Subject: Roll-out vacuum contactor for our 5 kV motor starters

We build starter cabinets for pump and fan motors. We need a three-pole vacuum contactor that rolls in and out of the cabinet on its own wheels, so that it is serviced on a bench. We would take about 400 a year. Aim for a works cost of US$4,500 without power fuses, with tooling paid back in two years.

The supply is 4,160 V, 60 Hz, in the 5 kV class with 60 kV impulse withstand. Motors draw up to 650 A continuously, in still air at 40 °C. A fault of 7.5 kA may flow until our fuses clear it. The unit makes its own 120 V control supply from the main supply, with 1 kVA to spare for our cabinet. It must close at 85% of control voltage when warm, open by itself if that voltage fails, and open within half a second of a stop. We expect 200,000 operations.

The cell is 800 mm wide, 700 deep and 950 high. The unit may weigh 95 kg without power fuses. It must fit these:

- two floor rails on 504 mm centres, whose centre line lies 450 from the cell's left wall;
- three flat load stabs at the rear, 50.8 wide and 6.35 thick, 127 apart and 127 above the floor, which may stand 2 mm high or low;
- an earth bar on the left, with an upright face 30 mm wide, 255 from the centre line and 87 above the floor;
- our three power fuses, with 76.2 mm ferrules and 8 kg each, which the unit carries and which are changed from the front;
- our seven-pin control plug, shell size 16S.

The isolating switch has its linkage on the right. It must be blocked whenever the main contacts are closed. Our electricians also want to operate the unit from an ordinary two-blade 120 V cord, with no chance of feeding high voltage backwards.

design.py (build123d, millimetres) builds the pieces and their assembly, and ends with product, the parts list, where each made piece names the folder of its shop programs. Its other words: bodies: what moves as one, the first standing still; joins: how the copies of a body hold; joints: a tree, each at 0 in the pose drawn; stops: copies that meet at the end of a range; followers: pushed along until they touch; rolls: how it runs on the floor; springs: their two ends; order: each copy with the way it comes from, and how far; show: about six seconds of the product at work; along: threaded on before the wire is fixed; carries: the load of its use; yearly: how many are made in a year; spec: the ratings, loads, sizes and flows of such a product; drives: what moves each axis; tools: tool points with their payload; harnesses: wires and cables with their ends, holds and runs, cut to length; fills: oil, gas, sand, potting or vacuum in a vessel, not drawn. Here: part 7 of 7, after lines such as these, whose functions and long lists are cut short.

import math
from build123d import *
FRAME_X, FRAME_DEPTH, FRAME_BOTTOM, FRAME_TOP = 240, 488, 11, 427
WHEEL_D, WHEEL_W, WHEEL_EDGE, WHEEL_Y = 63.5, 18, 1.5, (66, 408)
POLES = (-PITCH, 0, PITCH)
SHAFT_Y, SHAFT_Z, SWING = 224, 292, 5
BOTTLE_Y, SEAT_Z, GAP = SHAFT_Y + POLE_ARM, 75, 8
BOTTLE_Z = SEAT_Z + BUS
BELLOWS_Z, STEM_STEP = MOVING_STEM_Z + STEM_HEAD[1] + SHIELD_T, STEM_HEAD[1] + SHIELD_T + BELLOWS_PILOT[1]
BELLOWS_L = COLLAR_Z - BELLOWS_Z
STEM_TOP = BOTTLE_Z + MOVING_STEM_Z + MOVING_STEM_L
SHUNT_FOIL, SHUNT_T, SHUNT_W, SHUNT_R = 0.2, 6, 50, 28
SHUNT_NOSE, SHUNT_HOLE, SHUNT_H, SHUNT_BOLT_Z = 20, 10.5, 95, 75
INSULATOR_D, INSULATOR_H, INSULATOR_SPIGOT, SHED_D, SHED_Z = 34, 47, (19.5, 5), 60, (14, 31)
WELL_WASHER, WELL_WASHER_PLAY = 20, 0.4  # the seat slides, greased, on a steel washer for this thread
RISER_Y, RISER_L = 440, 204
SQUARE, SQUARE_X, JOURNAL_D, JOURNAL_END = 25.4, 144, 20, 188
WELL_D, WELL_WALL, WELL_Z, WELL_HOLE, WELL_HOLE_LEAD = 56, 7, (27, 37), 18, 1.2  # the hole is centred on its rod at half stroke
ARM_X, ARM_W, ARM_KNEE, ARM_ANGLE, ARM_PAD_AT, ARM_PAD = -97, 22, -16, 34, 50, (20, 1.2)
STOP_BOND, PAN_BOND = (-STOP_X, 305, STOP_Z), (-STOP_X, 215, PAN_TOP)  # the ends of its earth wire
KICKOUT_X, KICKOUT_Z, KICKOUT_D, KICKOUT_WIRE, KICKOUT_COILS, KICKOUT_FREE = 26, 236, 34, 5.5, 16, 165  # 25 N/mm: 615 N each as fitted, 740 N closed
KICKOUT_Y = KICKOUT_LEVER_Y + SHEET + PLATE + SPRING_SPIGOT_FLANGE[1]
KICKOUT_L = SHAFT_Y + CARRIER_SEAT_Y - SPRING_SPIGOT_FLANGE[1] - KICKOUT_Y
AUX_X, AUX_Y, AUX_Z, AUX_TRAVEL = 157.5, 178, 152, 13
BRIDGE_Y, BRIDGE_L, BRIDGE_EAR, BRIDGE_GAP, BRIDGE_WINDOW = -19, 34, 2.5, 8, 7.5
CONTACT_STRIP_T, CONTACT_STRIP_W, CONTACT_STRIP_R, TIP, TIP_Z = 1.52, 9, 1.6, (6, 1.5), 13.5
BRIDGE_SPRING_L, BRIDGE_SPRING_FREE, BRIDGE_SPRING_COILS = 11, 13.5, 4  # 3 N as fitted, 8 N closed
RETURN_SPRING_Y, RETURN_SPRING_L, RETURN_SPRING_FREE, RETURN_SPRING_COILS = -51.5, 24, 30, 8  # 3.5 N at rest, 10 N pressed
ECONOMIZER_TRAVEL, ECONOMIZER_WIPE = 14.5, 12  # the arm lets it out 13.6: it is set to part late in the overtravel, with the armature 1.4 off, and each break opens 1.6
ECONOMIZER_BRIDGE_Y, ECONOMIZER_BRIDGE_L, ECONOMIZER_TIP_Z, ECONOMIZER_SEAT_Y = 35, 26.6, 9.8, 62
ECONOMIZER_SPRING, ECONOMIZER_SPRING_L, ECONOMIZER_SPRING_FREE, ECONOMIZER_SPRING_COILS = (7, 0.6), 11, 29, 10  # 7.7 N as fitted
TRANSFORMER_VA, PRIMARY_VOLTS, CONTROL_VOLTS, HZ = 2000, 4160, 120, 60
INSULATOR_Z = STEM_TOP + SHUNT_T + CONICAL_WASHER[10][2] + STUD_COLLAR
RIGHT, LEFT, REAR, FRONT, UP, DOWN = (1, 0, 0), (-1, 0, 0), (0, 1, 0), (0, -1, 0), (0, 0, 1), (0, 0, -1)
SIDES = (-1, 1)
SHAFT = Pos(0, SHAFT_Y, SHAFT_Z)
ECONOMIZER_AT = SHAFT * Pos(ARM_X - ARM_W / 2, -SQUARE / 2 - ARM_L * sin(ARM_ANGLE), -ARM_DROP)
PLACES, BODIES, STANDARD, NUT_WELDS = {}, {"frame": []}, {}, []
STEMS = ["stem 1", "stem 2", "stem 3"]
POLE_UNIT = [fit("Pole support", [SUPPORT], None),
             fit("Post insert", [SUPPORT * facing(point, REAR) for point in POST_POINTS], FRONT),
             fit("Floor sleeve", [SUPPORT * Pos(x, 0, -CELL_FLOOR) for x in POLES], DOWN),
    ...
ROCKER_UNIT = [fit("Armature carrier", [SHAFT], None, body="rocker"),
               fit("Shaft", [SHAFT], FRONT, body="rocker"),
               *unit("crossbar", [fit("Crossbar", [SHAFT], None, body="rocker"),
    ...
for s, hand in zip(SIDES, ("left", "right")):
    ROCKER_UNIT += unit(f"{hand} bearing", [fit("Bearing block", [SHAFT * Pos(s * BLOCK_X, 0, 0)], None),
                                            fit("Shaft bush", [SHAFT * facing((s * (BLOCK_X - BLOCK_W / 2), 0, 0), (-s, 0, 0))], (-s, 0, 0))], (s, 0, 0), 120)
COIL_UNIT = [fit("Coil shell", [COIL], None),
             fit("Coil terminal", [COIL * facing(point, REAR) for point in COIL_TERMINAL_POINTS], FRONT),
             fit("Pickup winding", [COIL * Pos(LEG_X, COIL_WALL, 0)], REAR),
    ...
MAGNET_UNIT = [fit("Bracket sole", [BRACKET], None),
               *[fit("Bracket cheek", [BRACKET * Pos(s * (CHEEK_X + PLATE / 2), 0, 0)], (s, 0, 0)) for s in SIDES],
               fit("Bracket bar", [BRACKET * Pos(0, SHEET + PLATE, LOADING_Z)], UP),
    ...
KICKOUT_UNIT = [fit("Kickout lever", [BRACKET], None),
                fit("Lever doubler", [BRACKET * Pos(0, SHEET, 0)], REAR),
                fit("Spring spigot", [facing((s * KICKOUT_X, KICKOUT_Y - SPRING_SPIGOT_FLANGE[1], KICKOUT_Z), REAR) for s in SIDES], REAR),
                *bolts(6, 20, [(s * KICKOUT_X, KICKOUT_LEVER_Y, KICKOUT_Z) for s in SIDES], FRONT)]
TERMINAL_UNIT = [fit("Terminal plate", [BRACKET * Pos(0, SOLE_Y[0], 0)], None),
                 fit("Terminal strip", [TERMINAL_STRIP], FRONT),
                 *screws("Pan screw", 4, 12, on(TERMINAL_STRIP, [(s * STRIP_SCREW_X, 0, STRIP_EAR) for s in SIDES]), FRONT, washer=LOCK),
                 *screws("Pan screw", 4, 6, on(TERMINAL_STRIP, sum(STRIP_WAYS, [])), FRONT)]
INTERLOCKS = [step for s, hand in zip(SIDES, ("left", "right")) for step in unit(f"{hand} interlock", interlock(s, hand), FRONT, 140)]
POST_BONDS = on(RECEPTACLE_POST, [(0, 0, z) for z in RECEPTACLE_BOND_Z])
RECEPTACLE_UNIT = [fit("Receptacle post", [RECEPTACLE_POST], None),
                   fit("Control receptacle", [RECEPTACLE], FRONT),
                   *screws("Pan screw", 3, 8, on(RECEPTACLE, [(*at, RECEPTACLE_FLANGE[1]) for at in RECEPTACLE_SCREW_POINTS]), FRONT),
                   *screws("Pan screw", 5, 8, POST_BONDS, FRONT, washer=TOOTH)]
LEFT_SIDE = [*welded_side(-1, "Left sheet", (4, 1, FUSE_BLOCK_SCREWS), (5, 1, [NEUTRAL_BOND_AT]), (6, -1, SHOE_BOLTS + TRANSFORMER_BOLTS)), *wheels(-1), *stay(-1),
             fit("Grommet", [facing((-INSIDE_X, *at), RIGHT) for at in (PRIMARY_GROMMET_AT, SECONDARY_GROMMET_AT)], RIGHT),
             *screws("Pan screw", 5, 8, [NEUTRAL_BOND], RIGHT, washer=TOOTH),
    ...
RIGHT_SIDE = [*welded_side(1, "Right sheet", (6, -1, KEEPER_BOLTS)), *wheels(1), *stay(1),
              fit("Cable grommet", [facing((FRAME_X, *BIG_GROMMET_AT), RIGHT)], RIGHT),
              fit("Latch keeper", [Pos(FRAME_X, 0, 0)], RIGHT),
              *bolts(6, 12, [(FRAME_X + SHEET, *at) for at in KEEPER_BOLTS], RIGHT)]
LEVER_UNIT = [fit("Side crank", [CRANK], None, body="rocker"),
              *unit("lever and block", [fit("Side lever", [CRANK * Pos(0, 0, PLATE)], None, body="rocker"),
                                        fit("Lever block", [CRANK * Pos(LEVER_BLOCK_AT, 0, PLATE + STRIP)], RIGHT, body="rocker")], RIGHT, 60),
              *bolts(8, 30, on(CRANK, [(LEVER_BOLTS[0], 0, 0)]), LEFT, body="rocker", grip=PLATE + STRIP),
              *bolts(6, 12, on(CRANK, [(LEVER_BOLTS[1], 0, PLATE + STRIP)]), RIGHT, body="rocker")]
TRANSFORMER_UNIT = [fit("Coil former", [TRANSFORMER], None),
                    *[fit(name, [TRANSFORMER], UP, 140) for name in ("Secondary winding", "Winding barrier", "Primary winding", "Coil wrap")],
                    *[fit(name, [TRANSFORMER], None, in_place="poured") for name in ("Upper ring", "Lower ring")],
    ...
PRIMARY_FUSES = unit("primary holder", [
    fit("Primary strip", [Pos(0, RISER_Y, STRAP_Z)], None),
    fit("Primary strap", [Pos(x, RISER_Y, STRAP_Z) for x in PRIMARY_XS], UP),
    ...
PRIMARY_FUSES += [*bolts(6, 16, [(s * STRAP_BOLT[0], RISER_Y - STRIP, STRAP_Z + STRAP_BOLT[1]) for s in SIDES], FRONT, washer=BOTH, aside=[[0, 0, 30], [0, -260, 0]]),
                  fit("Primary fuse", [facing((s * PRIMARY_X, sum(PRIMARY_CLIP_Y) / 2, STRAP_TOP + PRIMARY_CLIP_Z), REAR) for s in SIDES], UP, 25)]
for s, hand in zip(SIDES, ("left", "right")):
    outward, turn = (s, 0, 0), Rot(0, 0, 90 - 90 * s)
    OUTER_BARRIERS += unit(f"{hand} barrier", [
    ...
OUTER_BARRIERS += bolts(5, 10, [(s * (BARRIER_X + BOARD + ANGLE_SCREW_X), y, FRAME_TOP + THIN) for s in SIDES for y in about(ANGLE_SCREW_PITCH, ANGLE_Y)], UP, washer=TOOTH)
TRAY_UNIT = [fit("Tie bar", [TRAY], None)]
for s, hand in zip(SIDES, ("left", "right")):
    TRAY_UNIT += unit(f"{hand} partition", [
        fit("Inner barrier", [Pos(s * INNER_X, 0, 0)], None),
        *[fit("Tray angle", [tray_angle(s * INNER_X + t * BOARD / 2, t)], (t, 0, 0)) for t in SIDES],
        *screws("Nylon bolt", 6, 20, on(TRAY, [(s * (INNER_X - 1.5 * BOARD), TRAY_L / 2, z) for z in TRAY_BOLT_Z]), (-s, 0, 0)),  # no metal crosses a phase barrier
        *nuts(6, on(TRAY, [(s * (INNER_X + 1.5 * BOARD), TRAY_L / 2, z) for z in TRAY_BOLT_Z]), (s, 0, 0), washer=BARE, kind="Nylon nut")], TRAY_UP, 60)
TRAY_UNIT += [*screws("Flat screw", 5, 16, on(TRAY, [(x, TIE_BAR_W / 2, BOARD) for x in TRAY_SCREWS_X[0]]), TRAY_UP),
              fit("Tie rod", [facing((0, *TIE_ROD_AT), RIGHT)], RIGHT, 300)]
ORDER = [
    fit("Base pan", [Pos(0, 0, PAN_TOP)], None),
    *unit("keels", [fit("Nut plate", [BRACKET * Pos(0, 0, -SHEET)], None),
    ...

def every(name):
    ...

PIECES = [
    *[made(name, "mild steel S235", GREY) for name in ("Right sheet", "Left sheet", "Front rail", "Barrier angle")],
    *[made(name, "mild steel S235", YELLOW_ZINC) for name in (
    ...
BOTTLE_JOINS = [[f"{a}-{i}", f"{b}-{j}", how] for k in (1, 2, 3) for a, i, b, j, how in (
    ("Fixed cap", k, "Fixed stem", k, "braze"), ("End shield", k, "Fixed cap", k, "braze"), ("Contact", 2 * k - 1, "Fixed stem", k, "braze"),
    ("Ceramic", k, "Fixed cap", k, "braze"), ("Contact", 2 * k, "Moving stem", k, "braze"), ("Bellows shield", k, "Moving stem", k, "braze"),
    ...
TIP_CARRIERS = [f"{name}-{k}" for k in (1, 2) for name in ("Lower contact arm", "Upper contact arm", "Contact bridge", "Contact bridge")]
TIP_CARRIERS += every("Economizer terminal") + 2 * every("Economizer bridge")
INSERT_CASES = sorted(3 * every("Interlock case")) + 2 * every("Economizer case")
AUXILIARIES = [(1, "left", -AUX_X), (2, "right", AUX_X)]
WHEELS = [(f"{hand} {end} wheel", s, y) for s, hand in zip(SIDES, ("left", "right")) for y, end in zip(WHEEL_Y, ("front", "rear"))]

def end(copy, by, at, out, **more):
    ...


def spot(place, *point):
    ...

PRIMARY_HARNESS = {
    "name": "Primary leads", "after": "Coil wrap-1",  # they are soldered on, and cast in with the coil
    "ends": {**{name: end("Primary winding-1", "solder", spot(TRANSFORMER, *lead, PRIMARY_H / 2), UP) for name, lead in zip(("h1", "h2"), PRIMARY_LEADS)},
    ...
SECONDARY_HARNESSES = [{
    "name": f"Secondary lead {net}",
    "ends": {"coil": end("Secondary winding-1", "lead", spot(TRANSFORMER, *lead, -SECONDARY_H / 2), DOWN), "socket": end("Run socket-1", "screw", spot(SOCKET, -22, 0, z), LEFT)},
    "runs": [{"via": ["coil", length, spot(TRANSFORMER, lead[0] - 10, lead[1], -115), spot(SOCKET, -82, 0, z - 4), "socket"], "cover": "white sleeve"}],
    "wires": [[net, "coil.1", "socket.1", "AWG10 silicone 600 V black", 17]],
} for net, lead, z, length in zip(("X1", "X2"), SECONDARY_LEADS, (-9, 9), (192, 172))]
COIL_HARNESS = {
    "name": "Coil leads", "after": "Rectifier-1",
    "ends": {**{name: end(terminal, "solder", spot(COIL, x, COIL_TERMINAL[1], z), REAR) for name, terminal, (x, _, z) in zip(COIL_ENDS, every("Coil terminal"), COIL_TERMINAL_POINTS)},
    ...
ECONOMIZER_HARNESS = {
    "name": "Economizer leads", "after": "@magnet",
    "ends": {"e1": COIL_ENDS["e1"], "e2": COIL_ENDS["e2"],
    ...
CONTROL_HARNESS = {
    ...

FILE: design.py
    "wires": [["X2", "neutral.1", "bond.1", "AWG14 red", 0], ["X1", "plug.1", "feed 2.1", "AWG14 red", 12], ["X1", "feed 2.1", "feed 1.1", "AWG14 red", 2],
              ["L", "fused 1.1", "strip.1", "AWG16 red", 2], ["L", "strip.1", "cabinet.1", "AWG16 red", 2],
              ["X2", "plug.2", "strip.2", "AWG14 red", 12], ["X2", "strip.2", "a2.1", "AWG14 red", 12], ["X2", "a2.1", "relay coil.2", "AWG16 red", 10],
              ["X2", "relay coil.2", "cabinet.2", "AWG16 red", 10],
              ["START", "cabinet.3", "relay coil.1", "AWG16 red", 0.03], ["START", "relay coil.1", "relay out.1", "AWG16 red", 0.03], ["START", "relay out.1", "strip.3", "AWG16 red", 0.03],
              ["STOP", "cabinet.4", "relay in.2", "AWG16 red", 0.23], ["STOP", "relay in.2", "left upper.1", "AWG16 red", 0.03], ["STOP", "left upper.1", "strip.4", "AWG16 red", 0.03],
              ["SEAL", "left lower.1", "relay in.1", "AWG16 red", 0.03], ["COIL", "relay out.2", "a1.1", "AWG16 red", 0.2],
              ["AUX", "fused 2.1", "right upper.1", "AWG14 red", 10], ["AUX", "right upper.1", "cabinet.6", "AWG16 red", 10],
              ["RUNNING", "right lower.1", "strip.5", "AWG16 red", 2], ["RUNNING", "right lower.1", "cabinet.5", "AWG16 red", 2],
              ["PE", "base.1", "cabinet.7", "AWG16 green", 0]],
}
BOND_HARNESS = {
    "name": "Shaft bond", "after": "@receptacle",
    "ends": {"shaft": end("Pan screw M6x12-1", "ring M6", spot(SHAFT, -ARM_X, -SQUARE / 2, 0), DOWN, row=FRONT),
             "post": end("Pan screw M5x8-2", "ring M5", POST_BONDS[1], RIGHT, row=FRONT)},
    "runs": [["shaft", 290, [112, 200, 250], [190, 160, 235], [226, 110, 180], "post"]],
    "wires": [["PE", "shaft.1", "post.1", "AWG14 flex green", 0]],
}
STOP_HARNESS = {
    "name": "Stop bond", "after": "Pan screw M5x8-5",
    "ends": {"bar": end("Pan screw M5x8-4", "ring M5", STOP_BOND, DOWN, row=LEFT), "pan": end("Pan screw M5x8-5", "ring M5", PAN_BOND, REAR, row=UP)},
    "runs": [["bar", 130, [-203, 296, 104], [-201, 258, 76], "pan"]],
    "wires": [["PE", "bar.1", "pan.1", "AWG14 green", 0]],
}
HARNESSES = [STOP_HARNESS, COIL_HARNESS, ECONOMIZER_HARNESS, BOND_HARNESS, CONTROL_HARNESS, *SECONDARY_HARNESSES, PRIMARY_HARNESS]

product = {
    "name": "Roll-out vacuum contactor, 5 kV 720 A",
    "yearly": 400,
    "pieces": {name: entry for entries in PIECES for name, entry in entries.items()},
    "bodies": BODIES,
    "joins": [
        *BOTTLE_JOINS,
        *[["Crossbar-1", insert, "overmould"] for insert in every("Crossbar insert")],
        *[["Pole support-1", insert, "overmould"] for insert in every("Post insert") + every("Floor sleeve")],
        *[[board, "Pole support-1", "glue"] for board in every("Side shield") + every("Phase shield")],
        ["Floor barrier-1", "Pole support-1", "glue"],  # silicone; it is cut and laid anew when a bottle is changed
        ["Primary liner-1", "Primary strip-1", "glue"],  # epoxy, over the whole face
        *[[barrier, "Top bar-1", "glue"] for barrier in every("Inner barrier")],  # bedded in silicone, which seals the joint and the slot behind the bar
        ["Economizer plunger-1", "Plunger pin-1", "overmould"],
        *[["Coil shell-1", terminal, "overmould"] for terminal in every("Coil terminal")],
        # the epoxy is poured round them
        *[["Coil potting-1", potted, "glue"] for potted in ("Coil shell-1", "Pickup winding-1", "Holding winding-1", "Rectifier-1", *every("Coil terminal"))],
        *NUT_WELDS,  # projection welds
        # fillet welds join pan, magnet bracket, kickout lever and side lever
        *[[web, "Base pan-1", "weld"] for web in every("Pan rib") + every("Pan keel")],
        *[[keel, other, "weld"] for keel in every("Pan keel") for other in ("Nut plate-1", *every("Pan rib"))],
        *[[cheek, tie, "weld"] for cheek in every("Bracket cheek") for tie in ("Bracket sole-1", "Bracket bar-1")],
        ["Lever doubler-1", "Kickout lever-1", "weld"], ["Lever block-1", "Side lever-1", "weld"],
        *[[seat, "Crossbar-1", "glue"] for seat in every(f"Washer M{WELL_WASHER}")],
        *[[bush, block, "press"] for bush, block in zip(every("Shaft bush"), every("Bearing block"))],
        ["Test plug-1", "Run socket-1", "press"],  # the socket's spring contacts grip its blades, and a hand pulls it
        *[[pin, "Armature-1", "press"] for pin in every("Residual pin")],
        *[[dowel, "Shaft-1", "press"] for dowel in every("Arm dowel")],
        *[[case, insert, "overmould"] for case, insert in zip(INSERT_CASES, every("Interlock insert"))],
        *[[f"Standoff-{k // 2 + 1}", insert, "overmould"] for k, insert in enumerate(every("Standoff insert"))],
        *[[bush, wheel, "press"] for bush, wheel in zip(every("Wheel bush"), every("Wheel"))],
        *[[cemented, "Economizer case-1", "glue"] for cemented in every("Economizer terminal") + every("Blow-out magnet")],
        *[[tip, carrier, "solder"] for tip, carrier in zip(every("Contact tip"), TIP_CARRIERS)],  # silver-brazed
        *[[flag, slider, "glue"] for flag, slider in zip(every("Interlock flag"), every("Interlock slider"))],
        *[[pad, "Stop bar-1", "glue"] for pad in every("Stop pad")], ["Arm pad-1", "Economizer arm-1", "glue"], ["Rating plate-1", "Left sheet-1", "glue"],
        # the transformer's layers are wound on each other, and bonded to the core by varnish
        *[[packer, other, "glue"] for packer in every("Coil packer") for other in ("Coil former-1", *every("Core half"))], ["Secondary winding-1", "Coil former-1", "glue"],
        ["Winding barrier-1", "Secondary winding-1", "glue"], ["Primary winding-1", "Winding barrier-1", "glue"], ["Coil wrap-1", "Primary winding-1", "glue"],
        *[[ring, f"{layer}-1", "glue"] for ring in ("Upper ring-1", "Lower ring-1") for layer in ("Coil former", "Secondary winding", "Winding barrier", "Primary winding", "Coil wrap")],
        *[[f"Primary fuse-{k // 2 + 1}", clip, "snap"] for k, clip in enumerate(every("Primary clip"))],
        *[[fuse, "Fuse block-1", "snap"] for fuse in ("Coil fuse-1", "Secondary fuse-1")],
    ],
    "joints": [
        {"name": "close", "type": "hinge", "on": "frame", "moves": "rocker", "at": [0, SHAFT_Y, SHAFT_Z], "axis": LEFT, "range": [0, SWING]},
        *[{"name": stem, "type": "slide", "on": "frame", "moves": stem, "at": [x, BOTTLE_Y, STEM_TOP], "axis": DOWN, "range": [0, GAP]} for x, stem in zip(POLES, STEMS)],
        *[joint for _, hand, x in AUXILIARIES for joint in (
            {"name": f"{hand} interlock", "type": "slide", "on": "frame", "moves": f"{hand} slider", "at": [x, AUX_Y, AUX_Z], "axis": FRONT, "range": [0, AUX_TRAVEL]},
            {"name": f"{hand} wipe", "type": "slide", "on": f"{hand} slider", "moves": f"{hand} bridge", "at": [x, AUX_Y + BRIDGE_Y, AUX_Z], "axis": REAR,
             "range": [0, AUX_TRAVEL - BRIDGE_GAP]})],
        {"name": "economizer", "type": "slide", "on": "frame", "moves": "economizer plunger", "at": ECONOMIZER_AT.position, "axis": FRONT, "range": [0, ECONOMIZER_TRAVEL]},
        {"name": "economizer wipe", "type": "slide", "on": "economizer plunger", "moves": "economizer bridge", "at": spot(ECONOMIZER_AT, 0, ECONOMIZER_BRIDGE_Y, 0),
         "axis": REAR, "range": [0, ECONOMIZER_WIPE]},
        *[{"name": wheel, "type": "hinge", "on": "frame", "moves": wheel, "at": [s * FRAME_X, y, WHEEL_D / 2], "axis": RIGHT} for wheel, s, y in WHEELS],
    ],
    "stops": [
        {"joint": "close", "at": 0, "between": ["Armature carrier-1", "Stop pad-1"]},
        {"joint": "close", "at": SWING, "between": ["Residual pin-1", "Magnet core-1"]},
        *[{"joint": stem, "at": GAP, "between": [f"Contact-{2 * k}", f"Contact-{2 * k - 1}"]} for k, stem in enumerate(STEMS, 1)],
        *[{"joint": f"{hand} wipe", "at": 0, "between": [f"Contact bridge-{k}", f"Interlock slider-{k}"]} for k, hand, _ in AUXILIARIES],
        {"joint": "economizer", "at": ECONOMIZER_TRAVEL, "between": ["Economizer plunger-1", "Economizer case-1"]},
    ],
    "followers": [
        *[{"joint": stem, "between": pair, "toward": 1} for stem, *pair in zip(STEMS, every("Rocker washer"), every("Rocker seat"))],
        *[follower for k, hand, _ in AUXILIARIES for follower in (
            {"joint": f"{hand} interlock", "between": [f"Interlock slider-{k}", "Interlock yoke-1"], "toward": -1},
            {"joint": f"{hand} wipe", "between": [f"Contact tip-{4 * k}", f"Contact tip-{4 * k - 2}"], "toward": -1})],
        {"joint": "economizer", "between": ["Economizer plunger-1", "Economizer arm-1"], "toward": 1},
        {"joint": "economizer wipe", "between": ["Contact tip-12", "Contact tip-10"], "toward": 1},
    ],
    "springs": [
        *[{"copy": spring, "from": ["frame", [s * KICKOUT_X, KICKOUT_Y, KICKOUT_Z]], "to": ["rocker", [s * KICKOUT_X, KICKOUT_Y + KICKOUT_L, KICKOUT_Z]]}
          for s, spring in zip(SIDES, every("Kickout spring"))],
        *[spring for k, (x, stem) in enumerate(zip(POLES, STEMS), 1) for spring in (
            {"copy": f"Overtravel spring-{k}", "from": [stem, [x, BOTTLE_Y, INSULATOR_Z + INSULATOR_H]], "to": ["rocker", [x, BOTTLE_Y, SHAFT_Z + WELL_Z[0]]]},
            {"copy": f"Bellows-{k}", "from": [stem, [x, BOTTLE_Y, BOTTLE_Z + BELLOWS_Z]], "to": ["frame", [x, BOTTLE_Y, BOTTLE_Z + BELLOWS_Z + BELLOWS_L]]},
            # the shunt only flexes, and presses on nothing
            {"copy": f"Shunt-{k}", "from": [stem, [x, BOTTLE_Y, STEM_TOP + SHUNT_T / 2]], "to": ["frame", [x, RISER_Y - SHUNT_T / 2, STEM_TOP + SHUNT_BOLT_Z]]})],
        *[spring for k, hand, x in AUXILIARIES for spring in (
            {"copy": f"Return spring-{k}", "from": ["frame", [x, AUX_Y + RETURN_SPRING_Y, AUX_Z]], "to": [f"{hand} slider", [x, AUX_Y + RETURN_SPRING_Y + RETURN_SPRING_L, AUX_Z]]},
            {"copy": f"Bridge spring-{k}", "from": [f"{hand} bridge", [x, AUX_Y + BRIDGE_Y + CONTACT_STRIP_T, AUX_Z]],
             "to": [f"{hand} slider", [x, AUX_Y + BRIDGE_Y + CONTACT_STRIP_T + BRIDGE_SPRING_L, AUX_Z]]})],
        *[{"copy": spring, "from": [body, spot(ECONOMIZER_AT, 0, seat, 0)], "to": ["economizer plunger", spot(ECONOMIZER_AT, 0, seat - ECONOMIZER_SPRING_L, 0)]}
          for spring, body, seat in zip(every("Economizer spring"), ("economizer bridge", "frame"), (ECONOMIZER_BRIDGE_Y, ECONOMIZER_SEAT_Y))],
    ],
    # Open, the kickout springs' 69 N m hold 51 N m of air pressure, bellows and weight off; the pickup winding's 10,060 ampere-turns give 50 N m against the 18 left.
    # Hot and at 85% of its voltage it gives 28 N m, against 19.5 with the bushes' friction. Seated, 1,385 ampere-turns hold with 400 N m against 150.
    # The pickup winding stays on past the contacts' touch at 3.6 degrees, where hot at 85% it gives 200 N m against 122, until 4.4 degrees.
    # It seals at the first stroke from 64% of its voltage and lets go at 28%; hot, at 74% and 34%.
    # It closes in 90 ms, and opens within 0.4 s, as the flux dies away through the rectifier; so the fuses clear a short circuit first.
    # Rated is its pull across the open gap, which it gives for a moment only, and peak its lasting hold
    "drives": [{"joint": "close", "by": ["Magnet core-1", "Armature-1"], "rated": 50, "peak": 400, "speed": 85, "brake": False}],
    "rolls": {"along": REAR, "wheels": [[wheel, copy] for (wheel, _, _), copy in zip(WHEELS, every("Wheel"))]},
    "carries": [{"on": [*every("Power clip"), "Tie bar-1"], "newtons": 240}],  # three motor fuses of 8 kg
    "fills": [{"in": ceramic, "of": "vacuum", "litres": 0.2} for ceramic in every("Ceramic")],
    "harnesses": HARNESSES,
    "order": ORDER,
    "show": [{"move": {"roll": 200}, "seconds": 1.5}, {"move": {"close": SWING}, "seconds": 0.7}, {"move": {"close": 0}, "seconds": 0.7},
             {"move": {"close": SWING}, "seconds": 0.7}, {"move": {"close": 0}, "seconds": 0.7}, {"move": {"roll": 0}, "seconds": 1.5}],
    "spec": {
        "volts": 5000, "amps": 720, "hz": HZ, "ka": 8.7, "bil_kv": 60, "watts_lost": 305, "cooling": "AN", "ip": "IP00",
        "grams": 73000,
        "size": [700, 582, 840],
        "mates": [["Fuse block-1", "holder 10x38"], *[[clip, "motor fuse ferrule 76.2"] for clip in every("Power clip")],
                  *[[f"Finger-{8 * k + 1}", "flat stab 50.8 x 6.35"] for k in range(3)], ["Earth shoe-1", "earth bar"],
                  ["Test plug-1", "plug 1-15P"], ["Control receptacle-1", "MS3102 16S-1"]],
        "work": [{"drive": "close", "by": "motor", "out": stem, "travel": GAP} for stem in STEMS],
        "swap": {"pull": FRONT, "grip": "Front rail-1", "release": "Latch keeper-1", "live": False, "tools": False},  # the latch that is lifted off the keeper is the cabinet's
    },
}
